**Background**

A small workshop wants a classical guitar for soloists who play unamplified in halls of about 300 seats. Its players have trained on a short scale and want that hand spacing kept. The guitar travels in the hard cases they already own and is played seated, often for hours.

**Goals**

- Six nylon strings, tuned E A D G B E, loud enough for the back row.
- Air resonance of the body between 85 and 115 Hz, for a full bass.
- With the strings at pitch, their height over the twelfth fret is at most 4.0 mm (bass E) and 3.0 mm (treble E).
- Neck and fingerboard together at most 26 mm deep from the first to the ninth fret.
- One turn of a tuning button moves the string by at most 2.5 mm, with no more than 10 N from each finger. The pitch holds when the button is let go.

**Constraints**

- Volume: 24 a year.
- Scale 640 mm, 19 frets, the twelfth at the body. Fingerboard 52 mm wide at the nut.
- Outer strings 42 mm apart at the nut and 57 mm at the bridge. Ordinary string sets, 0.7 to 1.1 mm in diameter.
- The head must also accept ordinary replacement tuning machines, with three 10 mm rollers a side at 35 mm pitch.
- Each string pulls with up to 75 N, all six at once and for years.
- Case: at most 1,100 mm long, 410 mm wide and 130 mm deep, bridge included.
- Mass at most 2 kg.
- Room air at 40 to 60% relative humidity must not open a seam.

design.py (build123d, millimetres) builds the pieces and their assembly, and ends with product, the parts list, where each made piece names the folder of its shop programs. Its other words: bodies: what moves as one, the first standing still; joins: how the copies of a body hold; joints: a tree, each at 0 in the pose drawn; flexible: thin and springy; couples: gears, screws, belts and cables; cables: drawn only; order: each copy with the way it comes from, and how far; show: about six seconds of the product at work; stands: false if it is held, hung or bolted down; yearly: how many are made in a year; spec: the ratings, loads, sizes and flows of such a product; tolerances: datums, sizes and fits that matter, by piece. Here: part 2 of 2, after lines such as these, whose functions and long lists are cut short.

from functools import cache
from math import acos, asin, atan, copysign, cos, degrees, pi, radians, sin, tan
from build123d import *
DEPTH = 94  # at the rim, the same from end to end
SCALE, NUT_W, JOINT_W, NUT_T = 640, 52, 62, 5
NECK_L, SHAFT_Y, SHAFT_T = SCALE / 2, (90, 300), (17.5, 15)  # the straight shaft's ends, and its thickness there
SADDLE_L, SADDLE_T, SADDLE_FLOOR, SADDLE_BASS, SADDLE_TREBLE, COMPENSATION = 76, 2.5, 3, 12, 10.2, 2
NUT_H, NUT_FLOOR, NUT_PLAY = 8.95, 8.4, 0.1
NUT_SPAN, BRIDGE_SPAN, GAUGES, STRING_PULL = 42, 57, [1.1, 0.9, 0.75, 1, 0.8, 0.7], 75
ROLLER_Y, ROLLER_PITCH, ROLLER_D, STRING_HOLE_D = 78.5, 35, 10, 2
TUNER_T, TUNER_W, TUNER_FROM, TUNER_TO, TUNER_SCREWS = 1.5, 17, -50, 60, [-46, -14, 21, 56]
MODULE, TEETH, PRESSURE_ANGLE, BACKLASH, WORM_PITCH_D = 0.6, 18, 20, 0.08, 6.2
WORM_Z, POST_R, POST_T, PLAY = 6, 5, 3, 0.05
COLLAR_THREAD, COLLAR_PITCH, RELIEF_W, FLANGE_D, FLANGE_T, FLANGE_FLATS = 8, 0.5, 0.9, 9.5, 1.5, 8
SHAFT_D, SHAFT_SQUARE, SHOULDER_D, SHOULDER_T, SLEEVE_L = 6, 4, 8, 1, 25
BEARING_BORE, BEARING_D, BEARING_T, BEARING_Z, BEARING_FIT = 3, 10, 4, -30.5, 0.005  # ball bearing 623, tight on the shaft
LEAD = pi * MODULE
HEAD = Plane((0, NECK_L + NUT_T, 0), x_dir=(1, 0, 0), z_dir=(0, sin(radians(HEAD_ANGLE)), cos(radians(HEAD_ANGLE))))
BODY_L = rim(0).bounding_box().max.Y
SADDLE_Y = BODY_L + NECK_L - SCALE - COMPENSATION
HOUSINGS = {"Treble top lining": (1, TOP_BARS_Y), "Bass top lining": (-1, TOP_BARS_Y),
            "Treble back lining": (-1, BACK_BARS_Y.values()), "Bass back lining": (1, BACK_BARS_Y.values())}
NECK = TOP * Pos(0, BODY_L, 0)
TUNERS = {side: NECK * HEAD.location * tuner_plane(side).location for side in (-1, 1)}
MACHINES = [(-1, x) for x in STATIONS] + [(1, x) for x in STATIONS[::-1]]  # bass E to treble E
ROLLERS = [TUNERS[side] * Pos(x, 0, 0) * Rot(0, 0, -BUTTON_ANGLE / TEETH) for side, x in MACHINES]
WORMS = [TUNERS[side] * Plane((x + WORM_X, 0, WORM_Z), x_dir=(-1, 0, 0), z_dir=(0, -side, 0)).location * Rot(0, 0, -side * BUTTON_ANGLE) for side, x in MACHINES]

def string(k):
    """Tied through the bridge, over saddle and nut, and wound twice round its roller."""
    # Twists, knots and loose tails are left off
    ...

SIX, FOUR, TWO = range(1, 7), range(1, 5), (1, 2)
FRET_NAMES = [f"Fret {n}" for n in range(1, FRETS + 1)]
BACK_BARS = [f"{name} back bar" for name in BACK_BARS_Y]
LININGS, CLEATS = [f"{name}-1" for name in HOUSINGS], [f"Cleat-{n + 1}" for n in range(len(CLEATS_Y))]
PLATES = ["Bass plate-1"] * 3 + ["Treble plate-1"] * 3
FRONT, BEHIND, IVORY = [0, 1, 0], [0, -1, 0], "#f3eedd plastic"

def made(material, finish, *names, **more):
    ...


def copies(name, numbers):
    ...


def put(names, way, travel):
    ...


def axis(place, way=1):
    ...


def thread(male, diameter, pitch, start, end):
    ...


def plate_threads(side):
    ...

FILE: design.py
def tuner_steps(side, numbers, screws):
    out, back = axis(TUNERS[side]), axis(WORMS[numbers[0] - 1])
    inward = [-v for v in out]
    rollers = [{"group": f"roller {n}", "steps": [
        {"put": [f"Roller shaft-{n}"]}, put([f"Roller sleeve-{n}"], inward, 35), put([f"Bearing inner ring-{n}", f"Bearing outer ring-{n}"], inward, 8),
        put([f"Clip-{n}"], -Plane(ROLLERS[n - 1]).x_dir, 8)]} for n in numbers]
    return [{"group": f"tuner {numbers[0]}", "steps": [
        {"put": [PLATES[numbers[0] - 1]]}, *rollers, *[put([f"@roller {n}"], inward, 12) for n in numbers],
        put(copies("Worm wheel", numbers), out, 12), put(copies("Washer", numbers), out, 10), put(copies("Wheel screw", numbers), out, 12),
        put(copies("Shim", numbers), out, 12),
        *[{**put([f"Worm-{n}"], back, 20), "lead": LEAD, "at": list(WORMS[n - 1].position)} for n in numbers],
        put(copies("Shim", [n + 6 for n in numbers]), back, 20), put(copies("Spring washer", numbers), back, 20),
        put(copies("Collar", numbers), back, 20), put(copies("Ferrule", numbers), back, 8), put(copies("Button", numbers), back, 8),
        put(copies("Button screw", numbers), back, 16)]},
        put([f"@tuner {numbers[0]}"], out, 35), put(copies("Plate screw", screws), out, 15)]


glued = [("Outer skin-1", name) for name in ["Inner skin-1", "Core-1", "Core-2", "Rosette-1", "Bridge-1", "Fingerboard-1", "Purfling-1", "Purfling-2"]]
glued += [("Inner skin-1", name) for name in ["Core-1", "Core-2", "Upper bar-1", "Lower bar-1", "Neck-1", "Tail block-1", *LININGS[:2],
                                              *copies("Soundhole pad", TWO), *copies("Fan brace", range(1, 8))]]
glued += [("Back-1", name) for name in ["Heel-1", "Tail block-1", *LININGS[2:], "Purfling-3", "Purfling-4", *CLEATS, *(f"{bar}-1" for bar in BACK_BARS)]]
glued += [(f"{bar}-1", lining) for bars, linings in ((["Upper bar", "Lower bar"], LININGS[:2]), (BACK_BARS, LININGS[2:])) for bar in bars for lining in linings]
glued += [("Neck-1", name) for name in ["Neck strip-1", "Head-1", "Heel-1", "Fingerboard-1"]] + [("Heel-1", "Heel cap-1")]
glued += [("Head-1", name) for name in ["Neck strip-1", "Head veneer-1", "Fingerboard-1", "Nut-1"]]
glued += [(block, f"{name}-{n}") for block in ("Neck-1", "Heel-1") for name in ("Dowel", "Side", "Wedge") for n in TWO]
glued += [("Tail block-1", name) for name in ["Side-1", "Side-2", "End strip-1"]] + [(f"Side-{n}", f"Wedge-{n}") for n in TWO]
glued += [(f"Side-{2 - n % 2}", name) for n in FOUR for name in (LININGS[n - 1], f"Binding-{n}")] + [(f"Binding-{n}", f"Purfling-{n}") for n in FOUR]
glued += [("Fingerboard-1", f"{name}-1") for name in FRET_NAMES]  # driven in on their barbs, with glue beside the tang
pressed = [(f"Roller shaft-{n}", f"{name}-{n}") for n in SIX for name in ("Roller sleeve", "Bearing inner ring")] + [("Saddle-1", "Bridge-1")]

product = {
    "name": "Classical guitar",
    "yearly": 24,
    "pieces": {
        **made("rosewood", "rosewood", "Back", "Side", "Binding", "Rosette", "Heel cap", "Head veneer", "Bridge"),
        **made("rosewood", "#17120f wood", "Neck strip", "Fingerboard"),
        **made("mahogany", "#c46a1c wood", "Neck", "Head", "Heel"),
        **made("mahogany", "mahogany", "Wedge", *HOUSINGS, "Tail block"),
        **made("maple", "maple", "Purfling", "End strip"),
        **made("cedar", "cedar", "Outer skin", "Inner skin"),
        **made("spruce", "spruce", "Upper bar", "Lower bar", "Fan brace", "Soundhole pad", *BACK_BARS, "Cleat"),
        **made("foam", "#b9772e plastic", "Core"),
        **made("nickel silver", "nickel silver", *FRET_NAMES),
        **made("phenolic laminate", IVORY, "Nut", "Saddle"),
        **made("brass C360", "brass", "Bass plate", threads=plate_threads(-1)),
        **made("brass C360", "brass", "Treble plate", threads=plate_threads(1)),
        **made("brass C360", "brass", "Ferrule"),
        **made("phosphor bronze", "bronze", "Collar", threads=[thread(True, COLLAR_THREAD, COLLAR_PITCH, (0, 0, -RELIEF_W), (0, 0, -POST_T))]),
        **made("phosphor bronze", "bronze", "Worm wheel"),
        **made("stainless steel 303", "stainless steel", "Worm", "Roller shaft"),
        **made("acetal (POM)", "white plastic", "Roller sleeve"),
        **made("acetal (POM)", IVORY, "Button"),
        "Plate screw": {"bought": "TAPPING 2.2x8", "finish": "brass"},
        "Button screw": {"bought": "ISO7045 M2x14", "finish": "brass"},
        "Wheel screw": {"bought": "ISO7045 M2.5x5", "finish": "brass"},
        "Washer": {"bought": "ISO7089 M2.5", "finish": "brass"},
        "Bearing inner ring": {"bought": "BEARING 623"},
        "Bearing outer ring": {"bought": "BEARING 623"},
        "Clip": {"bought": "DIN6799 1.9"},
        "Shim": {"bought": "hardened shim washer 4.6 x 7 x 0.3", "material": "spring steel", "finish": "steel"},
        "Spring washer": {"bought": "curved spring washer 4.6 x 7 x 0.2, 0.6 high", "material": "spring steel", "finish": "steel", "flexible": True},
        "Dowel": {"bought": "fluted beech dowel 6 x 25", "material": "beech", "finish": "beech"},
    },
    "bodies": {"frame": ["Neck-1"],
               **{f"button {n}": [f"{name}-{n}" for name in ("Worm", "Ferrule", "Button", "Button screw")] for n in SIX},
               **{f"roller {n}": [f"{name}-{n}" for name in ("Roller shaft", "Roller sleeve", "Worm wheel", "Washer", "Wheel screw", "Bearing inner ring", "Clip")] for n in SIX}},
    # Collars, button screws and wheel screws are set with removable thread lock, and the worms greased; neither is listed
    "joins": [[*pair, "glue"] for pair in glued] + [[*pair, "press"] for pair in pressed],
    "joints": [{"name": f"{body} {n}", "type": "hinge", "on": "frame", "moves": f"{body} {n}", "at": list(place.position), "axis": axis(place)}
               for body, places in (("button", WORMS), ("roller", ROLLERS)) for n, place in zip(SIX, places)],
    "couples": [{"follows": f"roller {n}", "drive": f"button {n}", "ratio": side / TEETH, "between": [f"Worm wheel-{n}", f"Worm-{n}"]} for n, (side, _) in zip(SIX, MACHINES)],
    "cables": [string(k) for k in range(6)],
    "order": [
        {"put": ["Outer skin-1"]}, put(["Rosette-1"], FRONT, 10), put(copies("Core", TWO), BEHIND, 10), put(["Inner skin-1"], BEHIND, 10),
        put(["Upper bar-1", "Lower bar-1", *copies("Soundhole pad", TWO), *copies("Fan brace", range(1, 8))], BEHIND, 20),
        {"group": "neck", "steps": [{"put": ["Neck-1"]}, put(["Neck strip-1"], BEHIND, 30), put(["Head-1"], axis(NECK * HEAD.location), 30),
                                    put(["Head veneer-1"], axis(NECK * HEAD.location), 20), put(copies("Dowel", TWO), BEHIND, 20), put(["Heel-1"], BEHIND, 20)]},
        put(["@neck"], BEHIND, 30), put(["Tail block-1"], BEHIND, 20),
        # Each side is lined in the mould; its lining then stands on the top, over the bars' ends
        *[{"group": f"side {n}", "steps": [{"put": [f"Side-{n}"]}, put([LININGS[n - 1]], FRONT, 20), put([LININGS[n + 1]], BEHIND, 20)]} for n in TWO],
        *[put([f"@side {n}"], BEHIND, DEPTH) for n in TWO], put(copies("Wedge", TWO), BEHIND, DEPTH), put(["End strip-1"], [0, 0, -1], 10),
        {"group": "back", "steps": [{"put": ["Back-1"]}, put([*CLEATS, *(f"{bar}-1" for bar in BACK_BARS)], FRONT, 20)]}, put(["@back"], BEHIND, 20),
        *[put([f"{name}-{n}"], FRONT if n in TWO else BEHIND, 20) for name in ("Purfling", "Binding") for n in FOUR],
        put(["Heel cap-1"], BEHIND, 10), put(["Fingerboard-1"], FRONT, 10), put([f"{name}-1" for name in FRET_NAMES], FRONT, 10), put(["Bridge-1"], FRONT, 10),
        *tuner_steps(-1, (1, 2, 3), FOUR), *tuner_steps(1, (4, 5, 6), range(5, 9)), put(["Nut-1", "Saddle-1"], FRONT, 15)],
    "show": [{"move": {f"button {n}": 360}, "seconds": 1} for n in SIX],
    "stands": False,
    "tolerances": {"Roller shaft": {"datums": [[(SHAFT_D + SHOULDER_D) / 4, 0, 0], [(SHAFT_D - PLAY) / 2, 0, TUNER_T / 2]],
                                    "features": [{"at": [BEARING_BORE / 2, 0, BEARING_Z + BEARING_T / 2], "size": [-BEARING_FIT, 0.003]}]}},
    "spec": {"size": [985, 372, None], "grams": 1800,
             "work": [{"drive": f"button {n}", "by": "finger", "out": f"roller {n}", "travel": 360 / TEETH, "newtons": STRING_PULL * (ROLLER_D + gauge) / 2}
                      for n, gauge in zip(SIX, GAUGES)],
             "loads": [{"on": "Bridge-1", "newtons": 6 * STRING_PULL, "way": [0, 0, 1], "at": [0, SADDLE_BASS, SADDLE_Y]},
                       {"on": "Head-1", "newtons": 6 * STRING_PULL, "way": [0, 0, -1], "at": [0, NUT_FLOOR, BODY_L + NECK_L + NUT_T]},
                       {"on": "Roller sleeve-1", "newtons": STRING_PULL, "way": list(Plane(NECK * HEAD.location).y_dir * -1)}]},
}
